**Product:** a hand-operated butterfly valve for 4 inch pipe

**Who needs it, and why**
- Building-services and plant contractors, to shut off and throttle water, glycol and low-pressure steam.
- Fitters must be able to take off the pipe on either side while the other side stays bolted up and under pressure.

**Must fit**
- ASME B16.5 4 inch Class 150 flanges: eight 5/8-11 bolts on a 190.5 mm circle, raised face 157.2 mm, rim 229 mm.
- Face to face 54 mm (API 609). Schedule 40 pipe, 102.3 mm bore.
- Our actuators, which may replace hand operation later: four 3/8-16 screws on an 82.55 mm circle.

**Performance**
- 19.6 bar cold, from either side; shell test at 1.5 times that.
- Steam to 5 bar, 160 °C.
- Clear opening at least 80 mm.
- At most 350 N at the middle of the grip, at full pressure.
- One hand sets it. It stays where it is left, in steps of 12° or finer.
- Any release takes at most 40 N and 25 mm of finger travel.
- A stem leak can be cured with the valve in the line. Pressure must not be able to throw the stem out.

**Size and mass**
- Handle reach at most 300 mm from the stem; height at most 270 mm above the pipe's axis.
- The handle clears 50 mm of insulation over the flange rims.
- At most 14 kg.

**Business**
- 3,000 a year; factory cost about €150.
- We machine, assemble and pressure-test in house. Foundries, forges, moulders, sheet-metal, spring, heat-treatment and coating firms are within reach.

# The design

**1. What the pressure does to the disc**

The seal will sit on a circle of about 96 mm, so 19.6 bar pushes on the disc with 1.96 × π × 48² = 14.2 kN. Every piece from disc to body carries that, from either side. The shell must also bear 30 bar in test.

**2. Lugs, so either pipe can come off**

A plain wafer body is lighter, but its through bolts clamp both pipes at once. I use eight tapped lugs. They are 38 mm thick, so each side's bolts get up to 19 mm of thread, 1.2 diameters.

**3. A seal that lets go of the disc**

- A rubber-lined valve with a central stem is cheapest, but common EPDM linings don't last at 160 °C, and the stem pierces the sealing band.
- A triple-offset metal seat takes the heat, but its conical sealing faces cost too much for a €150 valve.
- I choose a PTFE seat and a disc with two offsets. The stem lies 15.8 mm behind the sealing line, so the rim is an unbroken band of a sphere, radius 50.5 mm. The stem also stands 1.5 mm to one side, so opening draws the sphere back from the seat.

The second offset costs torque: 14.2 kN × 1.5 mm = 21 N m. Bearings add about 7 N m (14.2 kN × 0.06 × 8 mm). I estimate 5 for the packing and 20 for a new seat: 53 N m, and I design for 59. An offset of 3 mm would clear the seat sooner, but adds 21 N m: 80 N m in all, or 376 N at the hand, over the 350 N limit.

**4. A seat with a thin lip and a trapped rim**

The seat is carbon-filled PTFE. Its lip crest stands about 0.35 mm inside the disc's sphere. The shut disc spreads the lip across a 0.2 mm gap, then squeezes it on the retainer's 30° cone. Front pressure presses the lip on to the disc; back pressure wedges it between disc and cone.

The outer rim is 3.8 mm thick in a 3.5 mm space, so the retainer squeezes it by 0.3 mm. The retainer's spigot stops the seat being drawn into the bore.

The retainer is a steel ring, flush with the gasket face, on eight M4 screws. With the front pipe off, pressure behind the seat pushes on the ring between 96 and 113.3 mm: 5.6 kN, or 0.7 kN a screw on top of the seat's squeeze.

**5. Stem, bearings and pins**

Each main bearing takes 7.1 kN, 13.5 mm from the hub's end. A 15.95 mm stem then bends at 96 N m / 398 mm³ = 240 MPa. With 14 mm it would be 355 MPa, and about 400 with torsion, too near the yield of hardened 420 stainless bar. Bearing pressure is 7.1 kN / (16 × 15) = 30 MPa, easy for PTFE-lined bushes. A third bush steadies the stem below the packing.

Two 6 mm pins drive the disc: 59 N m / (2 × 15.95 mm) = 1.85 kN on each shear plane, 65 MPa. Bronze spacers centre the disc, with 0.15 mm of float.

**6. Packing that can be tightened, and a stem that can't leave**

Three PTFE rings sit in a 25 mm box under a bushing and a two-stud flange. The flange can come down 4 mm before it meets a circlip on the stem. That circlip is the blow-out stop: its lugs reach 11.3 mm from the stem's centre, and the flange's hole has a radius of 9 mm. The push is only 1.96 × 201 mm² = 0.4 kN.

**7. A lever that holds itself**

At 350 N, 59 N m needs 170 mm to the hand, so a gearbox isn't worth its cost. The finger pad is centred 213 mm from the stem: 277 N.

A friction plate at the same radius as my notches would need about 7 kN of clamping (1 kN / 0.15), hard to release with one hand. I use a toothed arc and a spring-loaded trigger. There are ten notches, 10° apart. At 5° the 5.2 mm notches would run into each other.

The nose stands 4 mm deep in a notch and carries 59 N m / 58 mm = 1.0 kN. Squeezing the trigger by 7.5° drops it 1.3 mm below the teeth. The spring's wire is 1.0 mm thick: with 1.1 mm, a finger at the pad's inner end alone would need 41 N, over the 40 N limit.

**8. Two stops with different jobs**

At shut, the disc meets a stop cast in the bore, so its position doesn't depend on the lever. A tab on the bracket stands 2° behind, and catches the lever if someone heaves on it. At open, the other tab stops the lever at 90.6°. The end notches are wider, so the nose still drops in with the lever against a tab.

**9. The top pad**

The pad is 148 mm above the axis. It overhangs the pipe flanges, and its underside, at 134 mm, clears their rims by almost 20 mm. It carries the actuator's four holes; the bracket borrows two.

**Making it at 3,000 a year**

- *Body:* sand-cast carbon steel, which serves the cost aim; stainless would cost far more. It parts at mid-thickness, with draft both ways. Faces, pocket, journals and pad are machined. The port below the stem is wider than the journals, so both main ones can be reamed in line from below.
- *Disc:* investment-cast 316, with rim turned and hub reamed.
- *Stem:* turned from pre-hardened bar, milled, drilled and ground.
- *Seat and packing:* turned from PTFE; the groove in the seat's face is milled.
- *Retainer:* laser-cut steel ring, turned, drilled and phosphated.
- *Gland flange:* investment-cast 316. *Bushing, washer:* turned 316. *Spacers:* turned bronze.
- *Notch bracket, trigger:* investment-cast 42CrMo4, hardened. Teeth and nose come from the mould.
- *Lever:* sand-cast ductile iron; channel milled, keyway broached.
- *Tag:* laser-cut stainless, bent.
- *Spring:* coiled from 1.0 mm wire.
- *Bought:* bushes, pins, key, circlips, taper plug, studs, nuts, washers, rivets and screws.

**Assembly**

1. Press in the three bearings.
2. Hold disc and spacers in the bore; pass the stem down through them.
3. Turn the disc open, so the pins point along the pipe, and drive them in. Seal the lower port with the plug.
4. Fit seat, retainer and screws.
5. Add washer, packing, bushing, lower circlip, studs, gland flange and nuts.
6. Rivet on the tag; screw down the bracket.
7. Fit the upper circlip and key. Pin trigger and spring into the lever and slide it on. Lock it with a dog-point screw in the stem's dimple.
8. Test shell and seat.

**Check against the brief**

- Flanges (eight 5/8-11 on 190.5 mm, 157.2 mm face), face to face (54 mm), actuator pattern (four 3/8-16 on 82.55 mm): met.
- One pipe off under pressure: not shown yet. 0.7 kN on an M4's 8.8 mm² is 80 MPa; the seat's squeeze and the disc's push through the lip are to be added, and the whole tested.
- Shell at 30 bar: the 5.4 mm wall round the retainer sees 3.0 × 73.2 / 5.4 = 41 MPa; to be tested.
- Tightness both ways, steam at 160 °C: to be tested.
- Opening, at least 80 mm: met, 88 mm past the disc's stop, 95 mm at the seat's lip. The open disc and hub stand in it.
- Open disc in the pipe: met, at least 4 mm clear.
- Hand force: 277 N worked out; seat and packing friction to be tested.
- Steps: met, 10° against 12°. Set with one hand and held there: to be tested, as it hangs on the nose dropping in.
- Throttling: eight positions between shut and open; flow and seat wear in them to be tested.
- Release with no load on the nose: met, about 20 N at mid-pad, 41 × (1.0 / 1.1)⁴ = 28 N by a finger at the pad's inner end alone, and 19 of the 25 mm allowed at the tip. Whether the spring snaps the nose into every notch is to be tested.
- Release with the full 1.0 kN on the nose: missed. Friction on the notch adds about 56 N at mid-pad (0.15 × 1.0 kN × 42 / 113) and 80 N at the inner end, and the trigger's side rubs in the lever's channel as well, so the hand must first ease the lever off the notch's flank. Before release, the latch must be changed to let go under load within 40 N, unless the buyer accepts easing the lever first. To be worked out is a nose and notches that still hold 1.0 kN, but add at most 12 N at the inner end. The model doesn't have them yet.
- Stem leak: met, almost 4 mm of take-up.
- Blow-out: to be tested. The circlip overlaps the flange's hole by only 0.4 mm at its sides; the lugs do most of the catching. If the ring can slip through, the flange needs a smaller hole.
- Reach 264 mm (limit 300), height 240 mm (limit 270), 69 mm over the flange rims (at least 50): met.
- Mass: about 12 kg estimated; to be weighed.
- Cost: not costed; quotes must be set against the €150. The carbon steel body and retainer, the iron lever and the absence of a gearbox serve it.

**Weak spots still open**

- The shut disc strains the lip by an estimated 2.4%, where PTFE springs back from about 1.8%. The crest will take a little set, and low-pressure tightness needs a test. First the lip must be reshaped, or its crest stand less far inside the sphere, until the strain is below 1.8%.
- The rim rubs lightly at two spots, above and below, until about 45° open. The lip's wear there is to be tested by cycling.
- With castings at the top of their scatter, the shut tab can meet the lever up to 1.2° before the disc reaches its stop at full pressure. Whether the lip still seals there isn't shown. The tab must be machined to size, or stand further back with its end notch widened to match.

design.py (build123d, millimetres) builds the pieces and their assembly, and ends with product, the parts list, where each made piece names the folder of its shop programs. Its other words: bodies: what moves as one, the first standing still; joins: how the copies of a body hold; joints: a tree, each at 0 in the pose drawn; after: joints that move first; holds_by: the pair that keeps a setting, or hand, or load; flexible: thin and springy; stops: copies that meet at the end of a range; springs: their two ends; order: each copy with the way it comes from, and how far; show: about six seconds of the product at work; stands: false if it is held, hung or bolted down; mounted: what a wall, door or bench holds; bends: pressed aside as the other moves; yearly: how many are made in a year; spec: the ratings, loads, sizes and flows of such a product.

FILE: design.py
"""Lug-style double-offset butterfly valve with a ten-position lever, drawn shut."""
import math

from build123d import *


# The pipe runs along y, and the stem stands in the plane y = 0. Heights (_Z) count from the pipe's axis.
# Flange faces: ASME B16.5, 4 inch Class 150; face to face 54 to API 609
BOLT_CIRCLE, BOLTS, BOLT_START = 190.5, 8, 22.5
BOLT_D, BOLT_PITCH = 15.875, 25.4 / 11  # 5/8-11 UNC
FACE_D, FRONT, BACK = 157.2, -30, 24
RATED_BAR = 19.6  # Class 150 in cast carbon steel, cold

# Body
DRAFT, RING_DRAFT, PAD_DRAFT, STOCK = 1.5, 3, 4, 2.5
RING_R, LUG_R, LUG_T = 84, 19, 38
EDGE_R, BLEND_R, CORNER_R = 3, 4, 6
SEAM_W, SEAM_H = 1.6, 0.4  # the parting seam round the lugs
NECK_W, NECK_SLOPE = 82, 28
PAD_W, PAD_L, PAD_R, PAD_UNDER_Z, PAD_Z = 85, 82, 10, 134, 148
PAD_CIRCLE, PAD_THREAD, PAD_PITCH = 82.55, 9.525, 25.4 / 16  # actuator pattern: four 3/8-16 UNC on 3 1/4 inch
RECESS_D = 146.4
RECESS_Y = -15
STEM_X = -1.5  # the second offset, which cams the disc off its seat
CHIN_Z = -86  # web round the stem bore's lower end
PLUG_D, PLUG_PITCH, PLUG_L, PORT_L = 20, 1.5, 10, 13  # a DIN 906 taper plug closes that end
WAY_D, WAY_FLAT_Z, WAY_CORNER = 102.3, 49.5, 11  # the bore of schedule 40 pipe, with flats for the thrust spacers
STOP_R, STOP_TIP, STOP_BACK = 12, -44, 12  # the disc's stop
JOURNAL_D = 18  # H7 seats for the bearings
BOX_D, BOX_Z = 25, 126  # stuffing box
SCREW_HOLE_L = 12.5

# Disc, seat and retainer
SPHERE_R, DISC_FACE_D = 50.5, 80
DISC_FRONT, RIM_FRONT, DISC_BACK = -22, -19, -11.5
RIM_EDGE = 1.5  # both edges of the sphere are rounded, and ease the lip open
HUB_D, HUB_L, HUB_BLEND = 24, 88, 3
PIN_D, PIN_ZS = 6, (-25, 25)  # parallel to the face and right through the hub: driven in and out with the disc open
SEAT_D, SEAT_BORE, SEAT_T = 113, 100.5, 1.8  # its web lies between the body and the retainer's spigot
SPIGOT_D, SEAT_CRUSH, SEAT_PLAY = 108, 0.3, 0.15  # its thick rim is trapped outside that spigot, and crushed until it fills the pocket
LIP_BORE, LIP_FRONT, CREST_Y, CREST_R = 95, -18, -15.8, 2  # the lip's crest stands 0.35 inside the sphere and its tip 0.3 outside
LIP_GAP = 0.2  # the shut disc spreads the lip so far, and then squeezes it against the retainer's cone
RETAINER_D, OPENING_D, BREAK = 146, 97, 0.5
PILOT_D, PILOT_L, PILOT_LEAD = 146.3, 7, 1  # centres the retainer in its recess
CONE_D, CONE_SLOPE = 102, 30  # backs the lip, so pressure from behind only wedges the disc tighter
SCREW_CIRCLE, SCREW_D, SCREW_L = 134.5, 4, 20
SCREW_CLEAR, SINK_D, SINK_DEPTH = 4.5, 7.5, 4.3

# Stem and its seal
BORE_D, STEM_D, STEM_TOP_Z, STEM_CHAMFER, CENTRE_D = 16, 15.95, 240, 0.8, 5
KEY_W, KEY_L, KEY_Z, KEY_FLOOR, KEY_ROOF = 5, 25, 213, 5, 10.3  # DIN 6885
STEM_END_Z, BUSH_L = -66, 15
BUSH_ZS = (-WAY_FLAT_Z - 0.5 - BUSH_L, WAY_FLAT_Z + 0.5, BOX_Z - BUSH_L - 1)
SLIP_D, SPACER_D, END_FLOAT = 16.2, 21, 0.15
WASHER_T, PACKING_T, PACKING_RINGS, BOX_PLAY = 2, 5, 3, 0.2
COLLAR_D, COLLAR_T, CLIP_ROOM_D, CLIP_ROOM_L = 31, 9, 24.5, 5.5  # gland bushing
CLIP_Z, CLIP_T, GROOVE_D, GROOVE_W = 156.5, 1, 15.2, 1.1  # DIN 471 ring against blow-out
GLAND_Z, GLAND_T, GLAND_EDGE = 161.5, 9.5, 1.5
GLAND_R, GLAND_END_R, GLAND_HOLE = 25, 9, 18
STUD_SPAN, STUD_D, STUD_PITCH, STUD_CLEAR = 62, 8, 1.25, 9
STUD_L, STUD_THREAD, STUD_END = 35, 22, 10  # DIN 939: its short end is screwed home until the run-out jams in the pad
NUT_FLATS, NUT_H = 13, 6.8
GLAND_WASHER, BRACKET_WASHER = (12.7, 8.1, 2), (16, 10.2, 2.5)  # outside, bore, height

# Notch bracket; its heights count from the pad
FOOT_R, FOOT_T, FOOT_BLEND = 37, 7, 4
EAR_R, EAR_ROOT, EAR_HOLE, PAD_SCREW_L = 9.5, (38, -16), 10.5, 19.05
WALL_R, WALL_T, BRACKET_H, BRACKET_END, BRACKET_EDGE = 46, 6.5, 56, 20.5, 0.8
ARC_R, ARC_T, ARC_LEAD, LAND_T = 60.5, 6, 1.5, 13
NOTCHES, NOTCH_W, NOTCH_R, SWING = 10, 5.2, 53.5, 90
TAB_H, TAB_LEAD = 68, 5
TAB_FACE, OVERRUN = 16, 0.6  # the open tab stops the lever this angle past the last notch
SHUT_RELIEF = 1.2  # the shut tab stands further back, so the stem can wind up and the disc meets its own stop first
END_NOTCHES = (-5.2, 2.6), (-3.3, 3.6)  # flanks, shut and open: wider, so the nose drops in with the lever's cast side hard on a tab

# Lever; its heights count from its parting line
LEVER_Z, LEVER_L, BEAD_D, BEAD_L = 222, 263, 27.5, 4.5
HEEL_X, HEEL_R, HEEL_CORNER = -17, 30, 5
LEVER_ARM = [  # sections: x, half width, top, bottom, upper radius, lower radius
    (10, 17, 10, -14, 3, 2),
    (20, 16.5, 10, -12.5, 3, 2),
    (88, 14.5, 10.5, -10.5, 3.5, 2),
    (96, 14.5, 10.5, -15, 3.5, 2),
    (130, 13.5, 11, -14.5, 4.5, 2),
]
LEVER_GRIP = [
    LEVER_ARM[-1],
    (152, 13, 11.5, -13, 6.5, 3),
    (174, 12, 11.5, -10.5, 9.5, 9),
    (196, 12, 12, -10.5, 11, 10),
    (218, 12, 12.5, -11, 11, 10.5),
    (240, 12.3, 12.5, -11.5, 11.5, 11),
    (260, 12.5, 12.5, -12, 11.5, 11),
]
PIVOT_X, PIVOT_DROP, PIVOT_D, PIVOT_L = 100, 10, 4, 24
CHANNEL_W, CHANNEL_FROM, CHANNEL_TO, CHANNEL_ROOF = 10.6, 55, 257, 5
POCKET_D, POCKET_DEPTH = 10, 2.5  # seat for the spring
SPOT_Z = -12.5  # the hub's spot face rests on a second ring on the stem, which sets the height of the latch
SET_D, SET_L, DOG_D, DOG_L = 6, 10, 4, 3  # ISO 4028 set screw in the heel
DIMPLE_D, DOG_IN = 4.5, 2.5  # its dog point stands in the stem, so the lever can't lift

# Trigger; its sizes count from the pivot
SQUEEZE, PIVOT_HOLE = 7.5, 4.2
TRIGGER_L, TRIGGER_T, TRIGGER_UNDER, TRIGGER_EDGE = 147, 10, 9, 2
SHANK_FROM, SHANK_TO, SHANK_TOP = -27, 52, 10
WEB_T, FINGER_FROM, FINGER_T = 6, 79, 6
NOSE_TIP, NOSE_ROOT, NOSE_HEEL = -45, -37.5, -32
NOSE_T, NOSE_TOP, NOSE_UNDER = 4.6, -10, -15.5  # it stands 4 deep in a notch; squeezed, it passes 1.3 under the teeth
HORN_L, HORN_UNDER = 10, -5
SPRING_X, WINDOW_W, WINDOW_FLOOR, PEG_D, PEG_H = 70, 15, -9, 5, 9
SPRING_D, SPRING_WIRE, SPRING_COILS, SPRING_FREE = 9.4, 1.0, 8, 32

# Data tag
TAG_T, TAG_W, TAG_UP, TAG_DOWN, TAG_CORNER, TAG_HOLE = 0.5, 38, 11, 35, 2, 2.3
RIVET_D, RIVET_L, RIVET_HOLE_L, RIVET_SPAN, RIVET_EDGE = 2, 5, 6.5, 30, 4

ON_FLOOR = (Align.CENTER, Align.CENTER, Align.MIN)
HANGING = (Align.CENTER, Align.CENTER, Align.MAX)
sin, cos, tan = (lambda degrees, f=f: f(math.radians(degrees)) for f in (math.sin, math.cos, math.tan))

AXIS_H = BOLT_CIRCLE / 2 * cos(BOLT_START) + LUG_R + SEAM_H  # the pipe's axis over the floor
TOP_LUG = Vector(sin(BOLT_START), cos(BOLT_START)) * BOLT_CIRCLE / 2
SHOULDER = TOP_LUG + Vector(cos(NECK_SLOPE), sin(NECK_SLOPE)) * LUG_R  # where the neck's slope leaves the lug
SEAT_BACK = DISC_BACK  # the pocket's floor is also the stop's face
SEAT_FRONT = SEAT_BACK - SEAT_T
SEAT_ROOM_D = SEAT_D + 2 * SEAT_PLAY
SPIGOT_H = SEAT_FRONT - RECESS_Y
CONE_L = (CONE_D - OPENING_D) / 2 / tan(CONE_SLOPE)
SPACER_T = WAY_FLAT_Z - (HUB_L + END_FLOAT) / 2
CLIP_ZS = (CLIP_Z, LEVER_Z + SPOT_Z - CLIP_T)
DIMPLE_L = DOG_IN - (DIMPLE_D - DOG_D) / 2 / tan(59)  # the dog's edge bears on the drill's cone
ROOF = PIVOT_DROP + CHANNEL_ROOF  # the channel's roof over the pivot
SPRING_L = ROOF + POCKET_DEPTH - WINDOW_FLOOR
PACKING_ZS = [BOX_Z + WASHER_T + k * PACKING_T for k in range(PACKING_RINGS)]
BUSHING_Z = PACKING_ZS[-1] + PACKING_T
EARS = [(way * PAD_CIRCLE / 2 * cos(45), -way * PAD_CIRCLE / 2 * sin(45)) for way in (1, -1)]
STUDS = [(0, -STUD_SPAN / 2), (0, STUD_SPAN / 2)]


def across(y):
    """The plane across the pipe at y; it looks toward the retainer."""
    return Plane.XZ.offset(-y)


def on_sphere(y):
    return math.sqrt(SPHERE_R**2 - y**2), y


def on_lip(y):
    """The free lip's outside."""
    return CONE_D / 2 - LIP_GAP - (SEAT_FRONT - y) * tan(CONE_SLOPE), y


def knee(side):
    """Where the neck's slope turns upright, as x and z."""
    x = NECK_W / 2 + side * STEM_X
    return Vector(side * x, SHOULDER.Y + (SHOULDER.X - x) / tan(NECK_SLOPE))


TAG_AT = Pos(knee(1).X, 0, knee(1).Y)
TAG_LEGS = [Plane.YZ.location, Rot(0, -NECK_SLOPE, 0) * Plane.YZ.location]
RIVETS = [leg * Pos(y, along, TAG_T) for leg, along in zip(TAG_LEGS, (TAG_UP - RIVET_EDGE, RIVET_EDGE - TAG_DOWN)) for y in (-RIVET_SPAN / 2, RIVET_SPAN / 2)]


def drill(d, depth, angle=118):
    """A blind hole from z = 0 downward, ending in the drill's point."""
    with BuildPart(mode=Mode.PRIVATE) as hole:
        with BuildSketch(Plane.XZ):
            Polygon((0, 0), (0, -depth - d / 2 / tan(angle / 2)), (d / 2, -depth), (d / 2, 0), align=None)
        revolve()
    return hole.part


def ring(outer, inner, height):
    with BuildPart() as part:
        Cylinder(outer / 2, height, align=ON_FLOOR)
        Hole(inner / 2)
    return part.part


def waterway(inset=0):
    """The bore behind the seat, with its two flats and the disc's stop."""
    with BuildSketch(mode=Mode.PRIVATE) as way:
        Circle(WAY_D / 2 - inset)
        Rectangle(2 * WAY_D, 2 * (WAY_FLAT_Z - inset), mode=Mode.INTERSECT)
        with Locations((STOP_TIP - STOP_R, 0)):
            Circle(STOP_R + inset, mode=Mode.SUBTRACT)
        fillet(way.vertices().filter_by(lambda v: abs(v.Y) > 1), WAY_CORNER - inset)
    return way.sketch


def body_casting(stock):
    """The body's outside as cast, parted at y = 0, with stock on the flange faces and the pad."""
    with BuildPart() as casting:
        with BuildSketch(Plane.XZ) as web:  # ring, lugs and neck
            Circle(RING_R)
            with PolarLocations(BOLT_CIRCLE / 2 - LUG_R, BOLTS, BOLT_START):
                SlotCenterToCenter(2 * LUG_R, 2 * LUG_R)
            right, left, top = knee(1), knee(-1), PAD_Z - EDGE_R
            Polygon((0, 0), SHOULDER, right, (right.X, top), (left.X, top), left, (-SHOULDER.X, SHOULDER.Y), align=None)
            Rectangle(2 * TOP_LUG.X, -CHIN_Z, align=(Align.CENTER, Align.MAX))
            fillet(web.vertices().filter_by(lambda v: Vector(v).length < BOLT_CIRCLE / 2 or TOP_LUG.Y + LUG_R < v.Y < top - 1), CORNER_R)
        extrude(amount=LUG_T / 2, taper=DRAFT)
        fillet(casting.faces().sort_by(Axis.Y)[0].edges().filter_by(lambda e: e.center().Z < top - 1), EDGE_R)
        mirror(about=Plane.XZ)
        with BuildSketch():  # raised faces
            middle = FACE_D / 2 - FRONT * tan(RING_DRAFT)
            ends = [(FACE_D / 2 + (FACE_D / 2 - middle) * stock / abs(y), y + math.copysign(stock, y)) for y in (FRONT, BACK)]
            Polygon((0, FRONT - stock), ends[0], (middle, 0), ends[1], (0, BACK + stock), align=None)
        revolve(axis=Axis.Y)
        fillet(casting.edges(Select.NEW), BLEND_R)
        with BuildSketch(Plane.XZ):  # parting seam on the six free lugs
            with Locations(*[at for at in PolarLocations(BOLT_CIRCLE / 2 - LUG_R, BOLTS, BOLT_START) if at.position.Y < BOLT_CIRCLE / 4]):
                SlotCenterToCenter(2 * LUG_R, 2 * (LUG_R + SEAM_H))
        extrude(amount=SEAM_W / 2, both=True, taper=35)
        with BuildPart() as pad:  # for the bracket or an actuator
            with BuildSketch(Plane.XZ):
                with Locations((STEM_X, PAD_UNDER_Z)):
                    Rectangle(PAD_W, PAD_Z + 2 * stock - PAD_UNDER_Z, align=(Align.CENTER, Align.MIN))
            extrude(amount=PAD_L / 2, taper=PAD_DRAFT)
            fillet(pad.faces().sort_by(Axis.Y)[0].edges().filter_by(Axis.Z), PAD_R)
            mirror(about=Plane.XZ)
        with BuildSketch(Plane.YZ.offset(STEM_X)):  # coves under the pad
            under = PAD_UNDER_Z + (LUG_T / 2 + BLEND_R) * tan(PAD_DRAFT)
            with Locations((0, under)):
                Rectangle(LUG_T + 2 * BLEND_R, 2 * BLEND_R)
            with Locations((0, under - BLEND_R)), GridLocations(LUG_T + 2 * BLEND_R, 0, 2, 1):
                Circle(BLEND_R + 0.1, mode=Mode.SUBTRACT)
        extrude(amount=NECK_W / 2 - BLEND_R, both=True)
    return casting.part


def make_body():
    with BuildPart() as body:
        add(body_casting(STOCK))
        split(bisect_by=Plane.XY.offset(PAD_Z), keep=Keep.BOTTOM)
        with Locations(across(FRONT), Plane.ZX.offset(BACK)):
            Cylinder(RING_R, 2 * STOCK, align=ON_FLOOR, mode=Mode.SUBTRACT)
        with BuildSketch(across(SEAT_BACK)):
            add(waterway())
        extrude(amount=SEAT_BACK - STOP_BACK, mode=Mode.SUBTRACT)
        with Locations(across(STOP_BACK)):
            Cylinder(WAY_D / 2, BACK - STOP_BACK, align=HANGING, mode=Mode.SUBTRACT)
        with Locations(across(FRONT)):  # retainer's recess, seat's pocket and flange bolts
            Cylinder(RECESS_D / 2, RECESS_Y - FRONT, align=HANGING, mode=Mode.SUBTRACT)
            Cylinder(SEAT_ROOM_D / 2, SEAT_BACK - FRONT, align=HANGING, mode=Mode.SUBTRACT)
            with PolarLocations(BOLT_CIRCLE / 2, BOLTS, BOLT_START):
                Hole(BOLT_D / 2)
        with Locations(across(RECESS_Y)), PolarLocations(SCREW_CIRCLE / 2, BOLTS, BOLT_START):
            add(drill(SCREW_D, SCREW_HOLE_L), mode=Mode.SUBTRACT)
        with Locations((STEM_X, 0, PAD_Z)):  # journals, stuffing box and the pad's tapped holes
            CounterBoreHole(JOURNAL_D / 2, BOX_D / 2, PAD_Z - BOX_Z)
            for places, d in ((PolarLocations(PAD_CIRCLE / 2, 4, 45), PAD_THREAD), (Locations(*STUDS), STUD_D)):
                with places:
                    CounterSinkHole(d / 2, d / 2 + BREAK, PAD_Z - PAD_UNDER_Z, 90)
        with Locations((STEM_X, 0, CHIN_Z)):  # the plug's port
            Cylinder(PLUG_D / 2, PORT_L, align=ON_FLOOR, mode=Mode.SUBTRACT)
        with Locations(*[TAG_AT * place for place in RIVETS]):
            add(drill(RIVET_D, RIVET_HOLE_L), mode=Mode.SUBTRACT)
    return body.part


def disc_casting(stock):
    """The disc as cast, with stock on its rim and on the hub's ends. The origin is the centre of the rim's sphere."""
    with BuildPart() as casting:
        with BuildSketch(across(DISC_BACK)):
            Circle(on_sphere(DISC_BACK)[0] + stock)
        extrude(amount=DISC_BACK - DISC_FRONT + stock)
        with BuildSketch() as hub:
            with Locations((STEM_X, 0)):
                Circle(HUB_D / 2)
                Rectangle(HUB_D, -DISC_BACK, align=(Align.CENTER, Align.MAX))
            with Locations((0, DISC_BACK)):
                Rectangle(WAY_D / 3, 1, align=(Align.CENTER, Align.MAX))
            fillet(hub.vertices().filter_by(lambda v: abs(v.Y - DISC_BACK) < 0.01 and abs(v.X - STEM_X) < HUB_D / 2 + 1), HUB_BLEND)
            split(bisect_by=across(DISC_BACK), keep=Keep.BOTTOM)
        extrude(amount=HUB_L / 2 + stock, both=True)
    return casting.part


def disc_section():
    """Half of the turned plate: its face, a chamfer, and the sphere that seals."""
    with BuildSketch(mode=Mode.PRIVATE) as section:
        with BuildLine():
            RadiusArc(on_sphere(RIM_FRONT), on_sphere(DISC_BACK), -SPHERE_R)
            Polyline(on_sphere(DISC_BACK), (0, DISC_BACK), (0, DISC_FRONT), (DISC_FACE_D / 2, DISC_FRONT), on_sphere(RIM_FRONT))
        make_face()
        fillet(section.vertices().sort_by(Axis.X)[-2:], RIM_EDGE)
    return section.sketch


def make_disc():
    with BuildPart() as disc:
        add(disc_casting(0))
        split(bisect_by=across(DISC_BACK), keep=Keep.BOTTOM)
        revolve(disc_section(), Axis.Y)
        with Locations((STEM_X, 0)):
            Hole(BORE_D / 2)
        with Locations(*[Plane.YZ * Pos(0, z) for z in PIN_ZS]):
            Hole(PIN_D / 2, HUB_D)
    return disc.part


def seat_section():
    """Drawn free: a lip with a rounded crest, a web, and a thick rim that hooks round the retainer's spigot."""
    rim, face, crest = SPIGOT_D / 2 + SEAT_PLAY, RECESS_Y - SEAT_CRUSH, (LIP_BORE / 2, CREST_Y)
    with BuildSketch(mode=Mode.PRIVATE) as section:
        Polygon(crest, (LIP_BORE / 2, LIP_FRONT), on_lip(LIP_FRONT), on_lip(SEAT_FRONT), (rim, SEAT_FRONT), (rim, face),
                (SEAT_D / 2, face), (SEAT_D / 2, SEAT_BACK), (SEAT_BORE / 2, SEAT_BACK), align=None)
        fillet(section.vertices().sort_by_distance(crest)[0], CREST_R)
        chamfer(section.vertices().sort_by_distance((SEAT_D / 2, SEAT_BACK))[0], BREAK)
    return section.sketch


def make_seat():
    with BuildPart() as seat:
        revolve(seat_section(), Axis.Y)
    return seat.part


def make_retainer():
    """Lies on its shoulder, z = 0, with the spigot below; its face is the gasket face."""
    with BuildPart() as retainer:
        add(ring(RETAINER_D, OPENING_D, RECESS_Y - FRONT))
        chamfer(retainer.edges().group_by(Axis.Z)[-1], BREAK)
        add(ring(PILOT_D, OPENING_D, PILOT_L))
        chamfer(retainer.edges().group_by(Axis.Z)[0].sort_by(SortBy.RADIUS)[-1], PILOT_LEAD)
        with Locations((0, 0, -SPIGOT_H)):
            add(ring(SPIGOT_D, OPENING_D, SPIGOT_H))
            Cone(CONE_D / 2, OPENING_D / 2, CONE_L, align=ON_FLOOR, mode=Mode.SUBTRACT)
        with Locations((0, 0, RECESS_Y - FRONT)), PolarLocations(SCREW_CIRCLE / 2, BOLTS, BOLT_START):
            CounterBoreHole(SCREW_CLEAR / 2, SINK_D / 2, SINK_DEPTH)
    return retainer.part


def make_stem():
    """The origin is at the height of the pipe's axis."""
    with BuildPart() as stem:
        with Locations((0, 0, STEM_END_Z)):
            Cylinder(STEM_D / 2, STEM_TOP_Z - STEM_END_Z, align=ON_FLOOR)
        chamfer(stem.edges().filter_by(GeomType.CIRCLE), STEM_CHAMFER)
        with Locations(*[(0, 0, z) for z in CLIP_ZS]):
            add(ring(BOX_D, GROOVE_D, GROOVE_W), mode=Mode.SUBTRACT)
        with Locations((0, 0, STEM_TOP_Z)):
            Cone(0, CENTRE_D / 2, CENTRE_D / 2, align=HANGING, mode=Mode.SUBTRACT)
        with BuildSketch(Plane.YZ.offset(KEY_FLOOR)):  # the keyway's round end breaks out at the top, and still holds the key in
            SlotCenterPoint((0, KEY_Z + KEY_L / 2), (0, KEY_Z), KEY_W)
        extrude(amount=KEY_W, mode=Mode.SUBTRACT)
        with Locations(Pos(-STEM_D / 2, 0, LEVER_Z) * Rot(0, -90, 0)):
            add(drill(DIMPLE_D, DIMPLE_L), mode=Mode.SUBTRACT)
        with Locations(*[Plane.YZ * Pos(0, z) for z in PIN_ZS]):
            Hole(PIN_D / 2, BORE_D)
    return stem.part


def make_thrust_spacer():
    return ring(SPACER_D, SLIP_D, SPACER_T)


def make_packing_washer():
    return ring(BOX_D - BOX_PLAY, SLIP_D, WASHER_T)


def make_packing_ring():
    """It slips over the stem; the gland's squeeze spreads it against stem and box."""
    return ring(BOX_D, BORE_D, PACKING_T)

def make_gland_bushing():
    length = GLAND_Z - BUSHING_Z
    with BuildPart() as bushing:
        Cylinder((BOX_D - BOX_PLAY) / 2, length, align=ON_FLOOR)
        with Locations((0, 0, length)):
            Cylinder(COLLAR_D / 2, COLLAR_T, align=HANGING)
            CounterBoreHole(SLIP_D / 2, CLIP_ROOM_D / 2, CLIP_ROOM_L)
    return bushing.part

def gland_casting():
    with BuildPart() as casting:
        with BuildSketch():  # three circles and the tangents between them
            Circle(GLAND_R)
            with Locations(*STUDS):
                Circle(GLAND_END_R)
            lean = (GLAND_R - GLAND_END_R) / (STUD_SPAN / 2)
            side = Vector(math.sqrt(1 - lean**2), lean)
            corners = [side * GLAND_R, side * GLAND_END_R + Vector(STUDS[1])]
            Polygon(*corners, *[(-p.X, p.Y) for p in corners[::-1]], *[-p for p in corners], *[(p.X, -p.Y) for p in corners[::-1]], align=None)
        extrude(amount=GLAND_T)
        fillet(casting.edges().filter_by(Axis.Z, reverse=True), GLAND_EDGE)
        Hole(GLAND_HOLE / 2)
    return casting.part


def make_gland_flange():
    with BuildPart() as flange:
        add(gland_casting())
        with Locations(*STUDS):
            Hole(STUD_CLEAR / 2)
    return flange.part


def bracket_wall(arc_t, height, lead):
    """Foot, wall and arc as a whole ring; the arc is arc_t thick, and its inner edge is chamfered by lead."""
    outside, under = WALL_R + WALL_T, height - arc_t
    with BuildPart(mode=Mode.PRIVATE) as wall:
        with BuildSketch(Plane.XZ) as section:
            Polygon((FOOT_R, 0), (outside, 0), (outside, under), (ARC_R, under), (ARC_R, height), (WALL_R + lead, height), (WALL_R, height - lead), (WALL_R, FOOT_T), (FOOT_R, FOOT_T), align=None)
            fillet(section.vertices().sort_by_distance((WALL_R, FOOT_T))[0], FOOT_BLEND)
            fillet(section.vertices().filter_by(lambda v: v.Y > under - 0.1), BRACKET_EDGE)
        revolve()
    return wall.part


def bracket_casting():
    land, tab = bracket_wall(LAND_T, BRACKET_H, ARC_LEAD), bracket_wall(TAB_H - BRACKET_H + LAND_T, TAB_H, TAB_LEAD)
    beyond = lambda x, y: Solid.make_box(3 * ARC_R, 3 * ARC_R, TAB_H, Plane((x, y, 0)))
    with BuildPart() as casting:
        add(bracket_wall(ARC_T, BRACKET_H, ARC_LEAD))
        add(land - beyond(-NOTCH_W, -NOTCH_W))  # a thick land at each end of the arc
        add(tab - beyond(-TAB_FACE, -TAB_FACE - SHUT_RELIEF))  # and a tab that stops the lever
        add(beyond(-BRACKET_END, -BRACKET_END - SHUT_RELIEF), mode=Mode.INTERSECT)
        with BuildSketch():  # ears for the two screws
            for ear, root in zip(EARS, (EAR_ROOT, EAR_ROOT[::-1])):
                SlotCenterPoint((Vector(ear) + Vector(root)) / 2, ear, 2 * EAR_R)
        extrude(amount=FOOT_T)
        with BuildSketch(Plane.XY.offset(BRACKET_H)):
            with PolarLocations(NOTCH_R, NOTCHES, 0, SWING, endpoint=True):
                RectangleRounded(ARC_R, NOTCH_W, BRACKET_EDGE, align=(Align.MIN, Align.CENTER))
            for turn, (start, end) in zip((0, SWING), END_NOTCHES):
                with Locations(Rot(0, 0, turn) * Pos(NOTCH_R, start)):
                    RectangleRounded(ARC_R, end - start, BRACKET_EDGE, align=(Align.MIN, Align.MIN))
        extrude(amount=-LAND_T, mode=Mode.SUBTRACT)
    return casting.part


def make_notch_bracket():
    with BuildPart() as bracket:
        add(bracket_casting())
        with Locations(*EARS):
            Hole(EAR_HOLE / 2)
    return bracket.part


def lever_casting():
    with BuildPart() as casting:
        x, half, top, bottom, upper, lower = LEVER_ARM[0]
        with BuildSketch(mode=Mode.PRIVATE) as hub:  # drafted both ways from the parting
            with Locations((HEEL_X + HEEL_R, 0)):
                Circle(HEEL_R)
                Rectangle(2 * HEEL_R, 2 * half, mode=Mode.INTERSECT)
            fillet(hub.vertices().filter_by(lambda v: abs(v.Y) > 1), HEEL_CORNER)
        for height in (top, bottom):
            extrude(hub.sketch, height, taper=DRAFT)
        fillet(casting.edges().group_by(Axis.Z)[-1], upper)
        fillet(casting.edges().group_by(Axis.Z)[0], lower)
        split(bisect_by=Plane.YZ.offset(x), keep=Keep.BOTTOM)
        for sections in (LEVER_ARM, LEVER_GRIP):
            for x, half, top, bottom, upper, lower in sections:
                with BuildSketch(Plane.YZ.offset(x)) as section:
                    side = [(half - abs(z) * tan(DRAFT), z) for z in (bottom, 0, top)]
                    Polygon(*side, *[(-y, z) for y, z in side[::-1]], align=None)
                    fillet(section.vertices().group_by(Axis.Y)[-1], upper)
                    fillet(section.vertices().group_by(Axis.Y)[0], lower)
            loft(ruled=sections is LEVER_ARM)
        with BuildSketch():  # the bead at the grip's end
            with BuildLine():
                start, rim = (LEVER_L - BEAD_L, 0), (BEAD_D - BEAD_L) / 2
                Polyline((LEVER_L, rim), (LEVER_L + rim * tan(RING_DRAFT), 0), start, (LEVER_L - BEAD_L, rim))
                RadiusArc((LEVER_L - BEAD_L, rim), (LEVER_L, rim), BEAD_L / 2)
            make_face()
        revolve(axis=Axis.X)
    return casting.part


def make_lever():
    with BuildPart() as lever:
        add(lever_casting())
        Hole(BORE_D / 2)
        with Locations((0, 0, SPOT_Z)):
            Cylinder(CLIP_ROOM_D / 2, BEAD_D, align=HANGING, mode=Mode.SUBTRACT)
        Box(KEY_ROOF, KEY_W, 2 * BEAD_D, align=(Align.MIN, Align.CENTER, Align.CENTER), mode=Mode.SUBTRACT)
        with BuildSketch(Plane.XY.offset(CHANNEL_ROOF)):  # channel for the trigger
            with Locations(((CHANNEL_FROM + CHANNEL_TO) / 2, 0)):
                SlotOverall(CHANNEL_TO - CHANNEL_FROM, CHANNEL_W)
        extrude(amount=-BEAD_D, mode=Mode.SUBTRACT)
        with Locations((PIVOT_X + SPRING_X, 0, CHANNEL_ROOF)):
            Cylinder(POCKET_D / 2, POCKET_DEPTH, align=ON_FLOOR, mode=Mode.SUBTRACT)
        with Locations(across(0) * Pos(PIVOT_X, -PIVOT_DROP)):
            Hole(PIVOT_D / 2, BEAD_D)
        with Locations(Plane.YZ):
            Cylinder(SET_D / 2, BEAD_D, align=HANGING, mode=Mode.SUBTRACT)
    return lever.part


def trigger_casting():
    """At rest. Squeezed, its tail lies level against the channel's roof."""
    tail = lambda along, up: Vector(along, up).rotate(Axis.Z, -SQUEEZE)
    with BuildPart() as casting:
        with BuildSketch(Plane.XZ) as shank:  # its horn rests on the channel's roof
            Polygon(tail(SHANK_FROM, -TRIGGER_UNDER), tail(SHANK_TO, -TRIGGER_UNDER), tail(SHANK_TO, SHANK_TOP), (NOSE_ROOT + HORN_L, ROOF), (NOSE_ROOT, ROOF), (NOSE_ROOT, HORN_UNDER), align=None)
            fillet(shank.vertices(), TRIGGER_EDGE)
        extrude(amount=TRIGGER_T / 2, both=True)
        with BuildSketch(Plane.XZ) as web:
            Polygon(tail(0, -TRIGGER_UNDER), tail(TRIGGER_L, -TRIGGER_UNDER), tail(TRIGGER_L, ROOF), tail(FINGER_FROM, ROOF), tail(0, 0), align=None)
            fillet(web.vertices().group_by(Axis.X)[-1], TRIGGER_EDGE)
            with Locations((SPRING_X, WINDOW_FLOOR)):
                Rectangle(WINDOW_W, 2 * ROOF, align=(Align.CENTER, Align.MIN), mode=Mode.SUBTRACT)
        extrude(amount=WEB_T / 2, both=True)
        with BuildSketch(Plane.XZ):  # the nose that enters the notches
            Polygon((NOSE_TIP, NOSE_TOP), (NOSE_TIP, NOSE_UNDER), (NOSE_HEEL, NOSE_UNDER), (NOSE_HEEL + HORN_L, 0), (NOSE_ROOT, 0), (NOSE_ROOT, NOSE_TOP), align=None)
        extrude(amount=NOSE_T / 2, both=True)
        with BuildSketch(Plane.YZ.rotated((0, SQUEEZE, 0)).offset(FINGER_FROM)):  # the pad for the fingers
            with Locations((0, FINGER_T / 2 - TRIGGER_UNDER)):
                RectangleRounded(TRIGGER_T, FINGER_T, TRIGGER_EDGE)
        extrude(amount=TRIGGER_L - FINGER_FROM)
        with Locations((SPRING_X, 0, WINDOW_FLOOR)):
            Cylinder(PEG_D / 2, PEG_H, align=ON_FLOOR)
    return casting.part


def make_trigger():
    with BuildPart() as trigger:
        add(trigger_casting())
        with Locations(Plane.XZ):
            Hole(PIVOT_HOLE / 2, TRIGGER_T)
    return trigger.part


def make_trigger_spring():
    """The coil as a plain sleeve at its fitted length"""
    return ring(SPRING_D, SPRING_D - 2 * SPRING_WIRE, SPRING_L)


def make_tag():
    """The origin is the knee of the neck, which the tag follows."""
    foot = Vector(sin(NECK_SLOPE), -cos(NECK_SLOPE)) * TAG_DOWN
    with BuildPart() as tag:
        with BuildSketch(Plane.XZ):
            with BuildLine():
                FilletPolyline((0, TAG_UP), (0, 0), foot, radius=CORNER_R)
                offset(amount=TAG_T, side=Side.LEFT)
            make_face()
        extrude(amount=TAG_W / 2, both=True)
        fillet(tag.edges().filter_by(lambda e: e.length < 2 * TAG_T and (e.center().Z > TAG_UP - 1 or e.center().Z < foot.Y + 1)), TAG_CORNER)
        with Locations(*RIVETS):
            Hole(TAG_HOLE / 2, 2 * TAG_T)
    return tag.part


# Bought parts
def socket_screw(d, length, head_d, head_h, key):
    with BuildPart() as screw:
        Cylinder(head_d / 2, head_h, align=ON_FLOOR)
        chamfer(screw.edges().sort_by(Axis.Z)[-1], d / 12)
        Cylinder(d / 2, length, align=HANGING)
        with BuildSketch(Plane.XY.offset(head_h)):
            RegularPolygon(key / 2, 6, major_radius=False)
        extrude(amount=-0.55 * head_h, mode=Mode.SUBTRACT)
    return screw.part


def make_retainer_screw():
    return socket_screw(SCREW_D, SCREW_L, head_d=7, head_h=4, key=3)


def make_bracket_screw():
    return socket_screw(PAD_THREAD, PAD_SCREW_L, head_d=14.3, head_h=9.5, key=7.94)


def make_set_screw():
    with BuildPart() as screw:
        Cylinder(SET_D / 2, SET_L - DOG_L, align=HANGING)
        chamfer(screw.edges().sort_by(Axis.Z)[0], 0.6)
        Cylinder(DOG_D / 2, SET_L, align=HANGING)
        with BuildSketch():
            RegularPolygon(SET_D / 4, 6, major_radius=False)
        extrude(amount=-SET_D / 2, mode=Mode.SUBTRACT)
    return screw.part


def make_plug():
    """Its thread tapers 1:16 and seals in the port; drawn plain"""
    with BuildPart() as plug:
        add(pin(PLUG_D, PLUG_L, 0.6 * PLUG_PITCH, HANGING))
        with BuildSketch():
            RegularPolygon(PLUG_D / 4, 6, major_radius=False)
        extrude(amount=-PLUG_L / 2, mode=Mode.SUBTRACT)
    return plug.part


def pin(d, length, chamfered, align):
    with BuildPart() as part:
        Cylinder(d / 2, length, align=align)
        chamfer(part.edges().filter_by(GeomType.CIRCLE), chamfered)
    return part.part


def make_stud():
    return pin(STUD_D, STUD_L + STUD_END, 0.6, HANGING)


def make_disc_pin():
    """The ridges that its grooves throw up grip the drilled holes; drawn plain"""
    return pin(PIN_D, HUB_D, 0.6, ON_FLOOR)


def make_nut():
    with BuildPart() as nut:
        with BuildSketch():
            RegularPolygon(NUT_FLATS / 2, 6, major_radius=False)
        extrude(amount=NUT_H)
        add(pin(NUT_FLATS + 2.2, NUT_H, 1.1, ON_FLOOR), mode=Mode.INTERSECT)
        Hole(STUD_D / 2)
    return nut.part


def spring_washer(outer, bore, height):
    """As it lies when tightened flat."""
    with BuildPart() as washer:
        add(ring(outer, bore, height))
        with Locations(Location((outer / 2, 0, height / 2), (30, 0, 0))):
            Box(outer / 2, 0.12 * height + 0.1, 4 * height, mode=Mode.SUBTRACT)
    return washer.part


def make_gland_washer():
    return spring_washer(*GLAND_WASHER)


def make_bracket_washer():
    return spring_washer(*BRACKET_WASHER)


def make_bearing():
    """Sold oversize for an H7 seat; drawn as pressed in"""
    with BuildPart() as bush:
        add(ring(JOURNAL_D, BORE_D, BUSH_L))
        chamfer(bush.edges().filter_by(GeomType.CIRCLE), 0.2)
    return bush.part


def make_key():
    with BuildPart() as key:
        Box(KEY_L, KEY_W, KEY_W, align=ON_FLOOR)
        chamfer(key.edges(), 0.3)
    return key.part


def make_pivot_pin():
    with BuildPart() as part:
        add(pin(PIVOT_D, PIVOT_L, 0.4, HANGING))
        Hole(PIVOT_D / 2 - 0.8)
        Box(0.5, PIVOT_D, PIVOT_L, align=(Align.CENTER, Align.MAX, Align.MAX), mode=Mode.SUBTRACT)
    return part.part


def make_circlip():
    back, lug, gap = 2.2, 3.7, 3.3
    with BuildPart() as clip:
        with BuildSketch():
            with Locations((0, 0.2 * back)):
                Circle(GROOVE_D / 2 + 0.8 * back)
            Rectangle(3 * gap, GROOVE_D, align=(Align.CENTER, Align.MAX))
            Circle(GROOVE_D / 2 + lug, mode=Mode.INTERSECT)
            Circle(GROOVE_D / 2, mode=Mode.SUBTRACT)
            Rectangle(gap, GROOVE_D, align=(Align.CENTER, Align.MAX), mode=Mode.SUBTRACT)
            with Locations((0, -(GROOVE_D + lug) / 2 + 0.5)), GridLocations(2 * gap, 0, 2, 1):
                Circle(0.85, mode=Mode.SUBTRACT)
        extrude(amount=CLIP_T)
    return clip.part


def make_tag_rivet():
    with BuildPart() as rivet:
        with BuildSketch(Plane.XZ):
            with BuildLine():
                TangentArc((0, 1.2), (1.75, 0), tangent=(1, 0))
                Polyline((1.75, 0), (RIVET_D / 2, 0), (RIVET_D / 2, -RIVET_L), (0, -RIVET_L), (0, 1.2))
            make_face()
        revolve()
    return rivet.part


if __name__ == "__main__":
    pipe = Pos(0, 0, AXIS_H)
    stem = lambda z: pipe * Pos(STEM_X, 0, z)
    pivot = stem(LEVER_Z - PIVOT_DROP) * Pos(PIVOT_X, 0)
    face = lambda y: pipe * across(y).location
    bearing, spacer, disc_pin, screw, packing, clip = make_bearing(), make_thrust_spacer(), make_disc_pin(), make_retainer_screw(), make_packing_ring(), make_circlip()
    stud, gland_washer, nut, washer, bolt, rivet = make_stud(), make_gland_washer(), make_nut(), make_bracket_washer(), make_bracket_screw(), make_tag_rivet()
    assembly = Compound(children=[
        pipe * make_body(),  # Body-1
        *[stem(z) * bearing for z in BUSH_ZS],  # Bearing
        stem(CHIN_Z) * Rot(180, 0, 0) * make_plug(),  # Bottom plug-1
        pipe * make_disc(),  # Disc-1
        *[stem(z) * spacer for z in (-HUB_L / 2 - SPACER_T, HUB_L / 2)],  # Thrust spacer
        stem(0) * make_stem(),  # Stem-1
        *[stem(z) * Plane.YZ.offset(-HUB_D / 2).location * disc_pin for z in PIN_ZS],  # Disc pin
        pipe * make_seat(),  # Seat-1
        face(RECESS_Y) * make_retainer(),  # Retainer-1
        *[face(FRONT + SINK_DEPTH) * place * screw for place in PolarLocations(SCREW_CIRCLE / 2, BOLTS, BOLT_START)],  # Retainer screw
        stem(BOX_Z) * make_packing_washer(),  # Packing washer-1
        *[stem(z) * packing for z in PACKING_ZS],  # Packing ring
        stem(BUSHING_Z) * make_gland_bushing(),  # Gland bushing-1
        *[stem(z) * clip for z in CLIP_ZS],  # Circlip
        stem(GLAND_Z) * make_gland_flange(),  # Gland flange-1
        *[stem(PAD_Z + STUD_L) * Pos(at) * stud for at in STUDS],  # Stud
        *[stem(GLAND_Z + GLAND_T) * Pos(at) * gland_washer for at in STUDS],  # Gland washer
        *[stem(GLAND_Z + GLAND_T + GLAND_WASHER[-1]) * Pos(at) * Rot(0, 0, 10) * nut for at in STUDS],  # Gland nut
        stem(PAD_Z) * make_notch_bracket(),  # Notch bracket-1
        *[stem(PAD_Z + FOOT_T) * Pos(at) * Rot(0, 0, -60) * washer for at in EARS],  # Bracket washer
        *[stem(PAD_Z + FOOT_T + BRACKET_WASHER[-1]) * Pos(at) * bolt for at in EARS],  # Bracket screw
        stem(KEY_Z + KEY_L / 2) * Pos(KEY_FLOOR, 0) * Rot(0, 90, 0) * make_key(),  # Key-1
        stem(LEVER_Z) * make_lever(),  # Lever-1
        stem(LEVER_Z) * Pos(DOG_IN - STEM_D / 2 - SET_L, 0) * Rot(0, -90, 0) * make_set_screw(),  # Set screw-1
        pivot * make_trigger(),  # Trigger-1
        pivot * across(-PIVOT_L / 2).location * make_pivot_pin(),  # Pivot pin-1
        pivot * Pos(SPRING_X, 0, WINDOW_FLOOR) * make_trigger_spring(),  # Trigger spring-1
        pipe * TAG_AT * make_tag(),  # Tag-1
        *[pipe * TAG_AT * place * rivet for place in RIVETS],  # Tag rivet
    ])


def copies(name, count):
    return [f"{name}-{k + 1}" for k in range(count)]


def thread(d, pitch, start, length):
    return {"male": True, "d": d, "pitch": pitch, "from": [0, 0, -start], "to": [0, 0, -start - length]}


def made(folder, material, finish):
    return {"folder": folder, "material": material, "finish": finish}


UP, DOWN, FROM_FRONT, FROM_BACK = [0, 0, 1], [0, 0, -1], [0, -1, 0], [0, 1, 0]
PIVOT_AT = Vector(STEM_X + PIVOT_X, 0, AXIS_H + LEVER_Z - PIVOT_DROP)
SPRING_AT = PIVOT_AT + Vector(SPRING_X, 0, WINDOW_FLOOR)
BODY_GREY, LEVER_GREY, STAINLESS = "#58585a paint", "#4c4e55 paint", "stainless steel"

product = {
    "name": "Lug-style double-offset butterfly valve with notched lever",
    "yearly": 3000,
    "pieces": {
        "Body": made("body", "cast steel", BODY_GREY),
        "Disc": made("disc", "stainless steel 316", STAINLESS),
        "Stem": made("stem", "stainless steel 420", STAINLESS),
        "Seat": {**made("seat", "PTFE", "#2a2a2a plastic"), "flexible": True},  # a carbon-filled grade
        "Retainer": made("retainer", "mild steel S235", "#6c6d6f phosphated steel"),
        "Thrust spacer": made("thrust_spacer", "phosphor bronze", "bronze"),
        "Packing washer": made("packing_washer", "stainless steel 316", STAINLESS),
        "Packing ring": made("packing_ring", "PTFE", "white plastic"),
        "Gland bushing": made("gland_bushing", "stainless steel 316", STAINLESS),
        "Gland flange": made("gland_flange", "stainless steel 316", STAINLESS),
        "Notch bracket": made("notch_bracket", "alloy steel 42CrMo4", LEVER_GREY),  # hardened and tempered for its teeth and tabs
        "Lever": made("lever", "ductile iron", LEVER_GREY),
        "Trigger": made("trigger", "alloy steel 42CrMo4", LEVER_GREY),  # hardened and tempered for its nose
        "Trigger spring": made("trigger_spring", "spring steel", "blackened steel"),
        "Tag": made("tag", "stainless steel 304", STAINLESS),
        "Bearing": {"bought": "wrapped composite bush 16 x 18 x 15", "material": "stainless steel strip with PTFE lining", "finish": STAINLESS, "grams": 6},
        "Bottom plug": {"bought": "taper screw plug DIN906 M20x1.5, steel, hexagon socket 10, with PTFE thread sealant", "material": "mild steel S235", "finish": "zinc steel", "grams": 19.3, "threads": [{**thread(PLUG_D, PLUG_PITCH, 0, PLUG_L), "taper": "1:16"}]},
        "Disc pin": {"bought": "grooved pin ISO 8740 6 x 24, full-length parallel grooves, cold drawn 210 to 280 HV", "material": "stainless steel 316", "finish": STAINLESS, "grams": 5.3},
        "Retainer screw": {"bought": "ISO4762 M4x20", "material": "stainless steel 316", "finish": STAINLESS},
        "Circlip": {"bought": "shaft circlip DIN 471 16 x 1, groove 15.2 x 1.1", "material": "stainless spring steel 301", "finish": STAINLESS, "grams": 0.8},
        "Stud": {"bought": "double-end stud DIN 939 M8 x 35, A2-70", "material": "stainless steel 304", "finish": STAINLESS, "grams": 15, "threads": [thread(STUD_D, STUD_PITCH, 0, STUD_THREAD), thread(STUD_D, STUD_PITCH, STUD_L, STUD_END)]},
        "Gland washer": {"bought": "spring lock washer M8, DIN 7980, square section, 8.1 x 12.7 x 2", "material": "stainless spring steel 301", "finish": STAINLESS, "grams": 1},
        "Gland nut": {"bought": "ISO4032 M8", "material": "stainless steel 316", "finish": STAINLESS},
        "Bracket washer": {"bought": "spring lock washer M10, DIN 7980, square section, 10.2 x 16 x 2.5", "material": "zinc steel", "finish": "zinc steel", "grams": 2},
        "Bracket screw": {"bought": "socket cap screw 3/8-16 UNC x 3/4, ASME B18.3", "material": "zinc steel", "finish": "zinc steel", "grams": 19, "threads": [thread(PAD_THREAD, PAD_PITCH, 0, PAD_SCREW_L)]},
        "Key": {"bought": "square-ended parallel key DIN6885 B 5 x 5 x 25, steel C45", "material": "steel C45", "finish": "bright steel", "grams": 4.9},
        "Set screw": {"bought": "dog point socket set screw ISO 4028 M6 x 10, with locking patch DIN 267-28", "material": "alloy steel", "finish": "blackened steel", "grams": 1.3, "threads": [thread(SET_D, 1, 0, SET_L - DOG_L)]},
        "Pivot pin": {"bought": "slotted spring pin ISO 8752 4 x 24, heavy duty, 11.24 kN", "material": "spring steel", "finish": "blackened steel", "grams": 1.4},

        "Tag rivet": {"bought": "grooved pin 2 x 5, round head, steel, ISO 8746", "material": "mild steel", "finish": "zinc steel", "grams": 0.2},
    },
    "bodies": {
        "frame": ["Body-1"],
        "rotor": ["Stem-1", "Disc-1", *copies("Disc pin", 2), *copies("Circlip", 2), "Key-1", "Lever-1", "Set screw-1", "Pivot pin-1", "Trigger spring-1"],
        "trigger": ["Trigger-1"],
    },

    "joins": [
        *[[name, "Body-1", "press"] for name in copies("Bearing", 3) + copies("Tag rivet", 4)],
        *[[name, "Disc-1", "press"] for name in copies("Disc pin", 2)],
        *[[name, "Stem-1", "press"] for name in copies("Disc pin", 2)],
        *[[name, "Stem-1", "snap"] for name in copies("Circlip", 2)],
        ["Pivot pin-1", "Lever-1", "press"],
    ],
    "joints": [
        {"name": "valve", "type": "hinge", "on": "frame", "moves": "rotor", "at": [STEM_X, 0, AXIS_H], "axis": UP, "range": [0, SWING + OVERRUN], "after": {"trigger": SQUEEZE}, "holds_by": ["Trigger-1", "Notch bracket-1"]},
        {"name": "trigger", "type": "hinge", "on": "rotor", "moves": "trigger", "at": PIVOT_AT, "axis": FROM_FRONT, "range": [0, SQUEEZE]},
    ],
    "stops": [
        {"joint": "valve", "at": 0, "between": ["Disc-1", "Body-1"]},
        {"joint": "valve", "at": SWING + OVERRUN, "between": ["Lever-1", "Notch bracket-1"]},
        {"joint": "trigger", "at": 0, "between": ["Trigger-1", "Lever-1"]},
        {"joint": "trigger", "at": SQUEEZE, "between": ["Trigger-1", "Lever-1"]},
    ],
    "bends": [["Seat-1", "Disc-1"]],
    "springs": [{"copy": "Trigger spring-1", "from": ["trigger", SPRING_AT], "to": ["rotor", SPRING_AT + Vector(0, 0, SPRING_L)]}],
    "order": [
        {"put": ["Body-1"]},
        {"put": ["Bearing-2"], "path": [[0, 0, -25], [0, -50, 0]]},  # its mandrel passes through the plug's port
        {"put": ["Bearing-1"], "from": DOWN, "travel": 60},
        {"put": ["Bearing-3"], "from": UP, "travel": 50},
        {"put": ["Disc-1"], "from": FROM_FRONT, "travel": 50},
        {"put": copies("Thrust spacer", 2), "from": FROM_BACK, "travel": 40},
        {"put": ["Stem-1"], "from": UP, "travel": 230},
        {"put": copies("Disc pin", 2), "path": [[HUB_D + 1, 0, 0], [0, 40, 0]]},
        {"put": ["Bottom plug-1"], "from": DOWN, "travel": 35},
        {"put": ["Seat-1"], "from": FROM_FRONT, "travel": 25},
        {"put": ["Retainer-1"], "from": FROM_FRONT, "travel": 25},
        {"put": copies("Retainer screw", BOLTS), "from": FROM_FRONT, "travel": 25},
        *[{"put": [name], "from": UP, "travel": 120} for name in ["Packing washer-1", *copies("Packing ring", PACKING_RINGS), "Gland bushing-1", "Circlip-1"]],
        {"put": copies("Stud", 2), "from": UP, "travel": 20},
        {"put": ["Gland flange-1"], "from": UP, "travel": 85},
        *[{"put": copies(name, 2), "from": UP, "travel": 20} for name in ("Gland washer", "Gland nut")],
        {"put": ["Tag-1"], "from": [1, 0, 0], "travel": 30},
        {"put": ["Tag rivet-1", "Tag rivet-2"], "from": [1, 0, 0], "travel": 10},
        {"put": ["Tag rivet-3", "Tag rivet-4"], "from": [cos(NECK_SLOPE), 0, sin(NECK_SLOPE)], "travel": 10},
        {"put": ["Notch bracket-1"], "from": [1, 1, 0], "travel": 110},
        *[{"put": copies(name, 2), "from": UP, "travel": 30} for name in ("Bracket washer", "Bracket screw")],
        {"put": ["Circlip-2"], "from": UP, "travel": 40},
        {"put": ["Key-1"], "from": [1, 0, 0], "travel": 10},
        {"group": "handle", "steps": [
            {"put": ["Lever-1"]},
            {"put": ["Trigger spring-1"], "from": DOWN, "travel": 30},
            {"put": ["Trigger-1"], "from": DOWN, "travel": 30},
            {"put": ["Pivot pin-1"], "from": FROM_FRONT, "travel": 30},
        ]},
        {"put": ["@handle"], "from": UP, "travel": 60},
        {"put": ["Set screw-1"], "from": [-1, 0, 0], "travel": 15},
    ],
    "show": [
        {"move": {"trigger": SQUEEZE}, "seconds": 0.5},
        {"move": {"valve": SWING}, "seconds": 1.8},
        {"move": {"trigger": 0}, "seconds": 0.6},
        {"move": {"trigger": SQUEEZE}, "seconds": 0.6},
        {"move": {"valve": 0}, "seconds": 1.8},
        {"move": {"trigger": 0}, "seconds": 0.5},
    ],
    "stands": False,
    "mounted": ["Body-1"],
    "spec": {
        "mates": [["Body-1", "PCD 190.5"], ["Body-1", "5/8-11"], ["Body-1", "PCD 82.55"]],
        "grams": 12000,
        "work": [{"drive": "valve", "by": "arm", "out": "valve", "travel": SWING, "newtons": 59000}],
        "loads": [{"in": "Body-1", "bar": RATED_BAR}, {"joint": "valve", "newton_metres": 59}],
        "flows": [{"of": "water", "bar": RATED_BAR, "in": [-30, FRONT + 1, AXIS_H], "out": [-30, BACK - 1, AXIS_H], "open": {"trigger": SQUEEZE, "valve": SWING}, "shut": {"valve": 0}, "bore": 30}],
    },
}
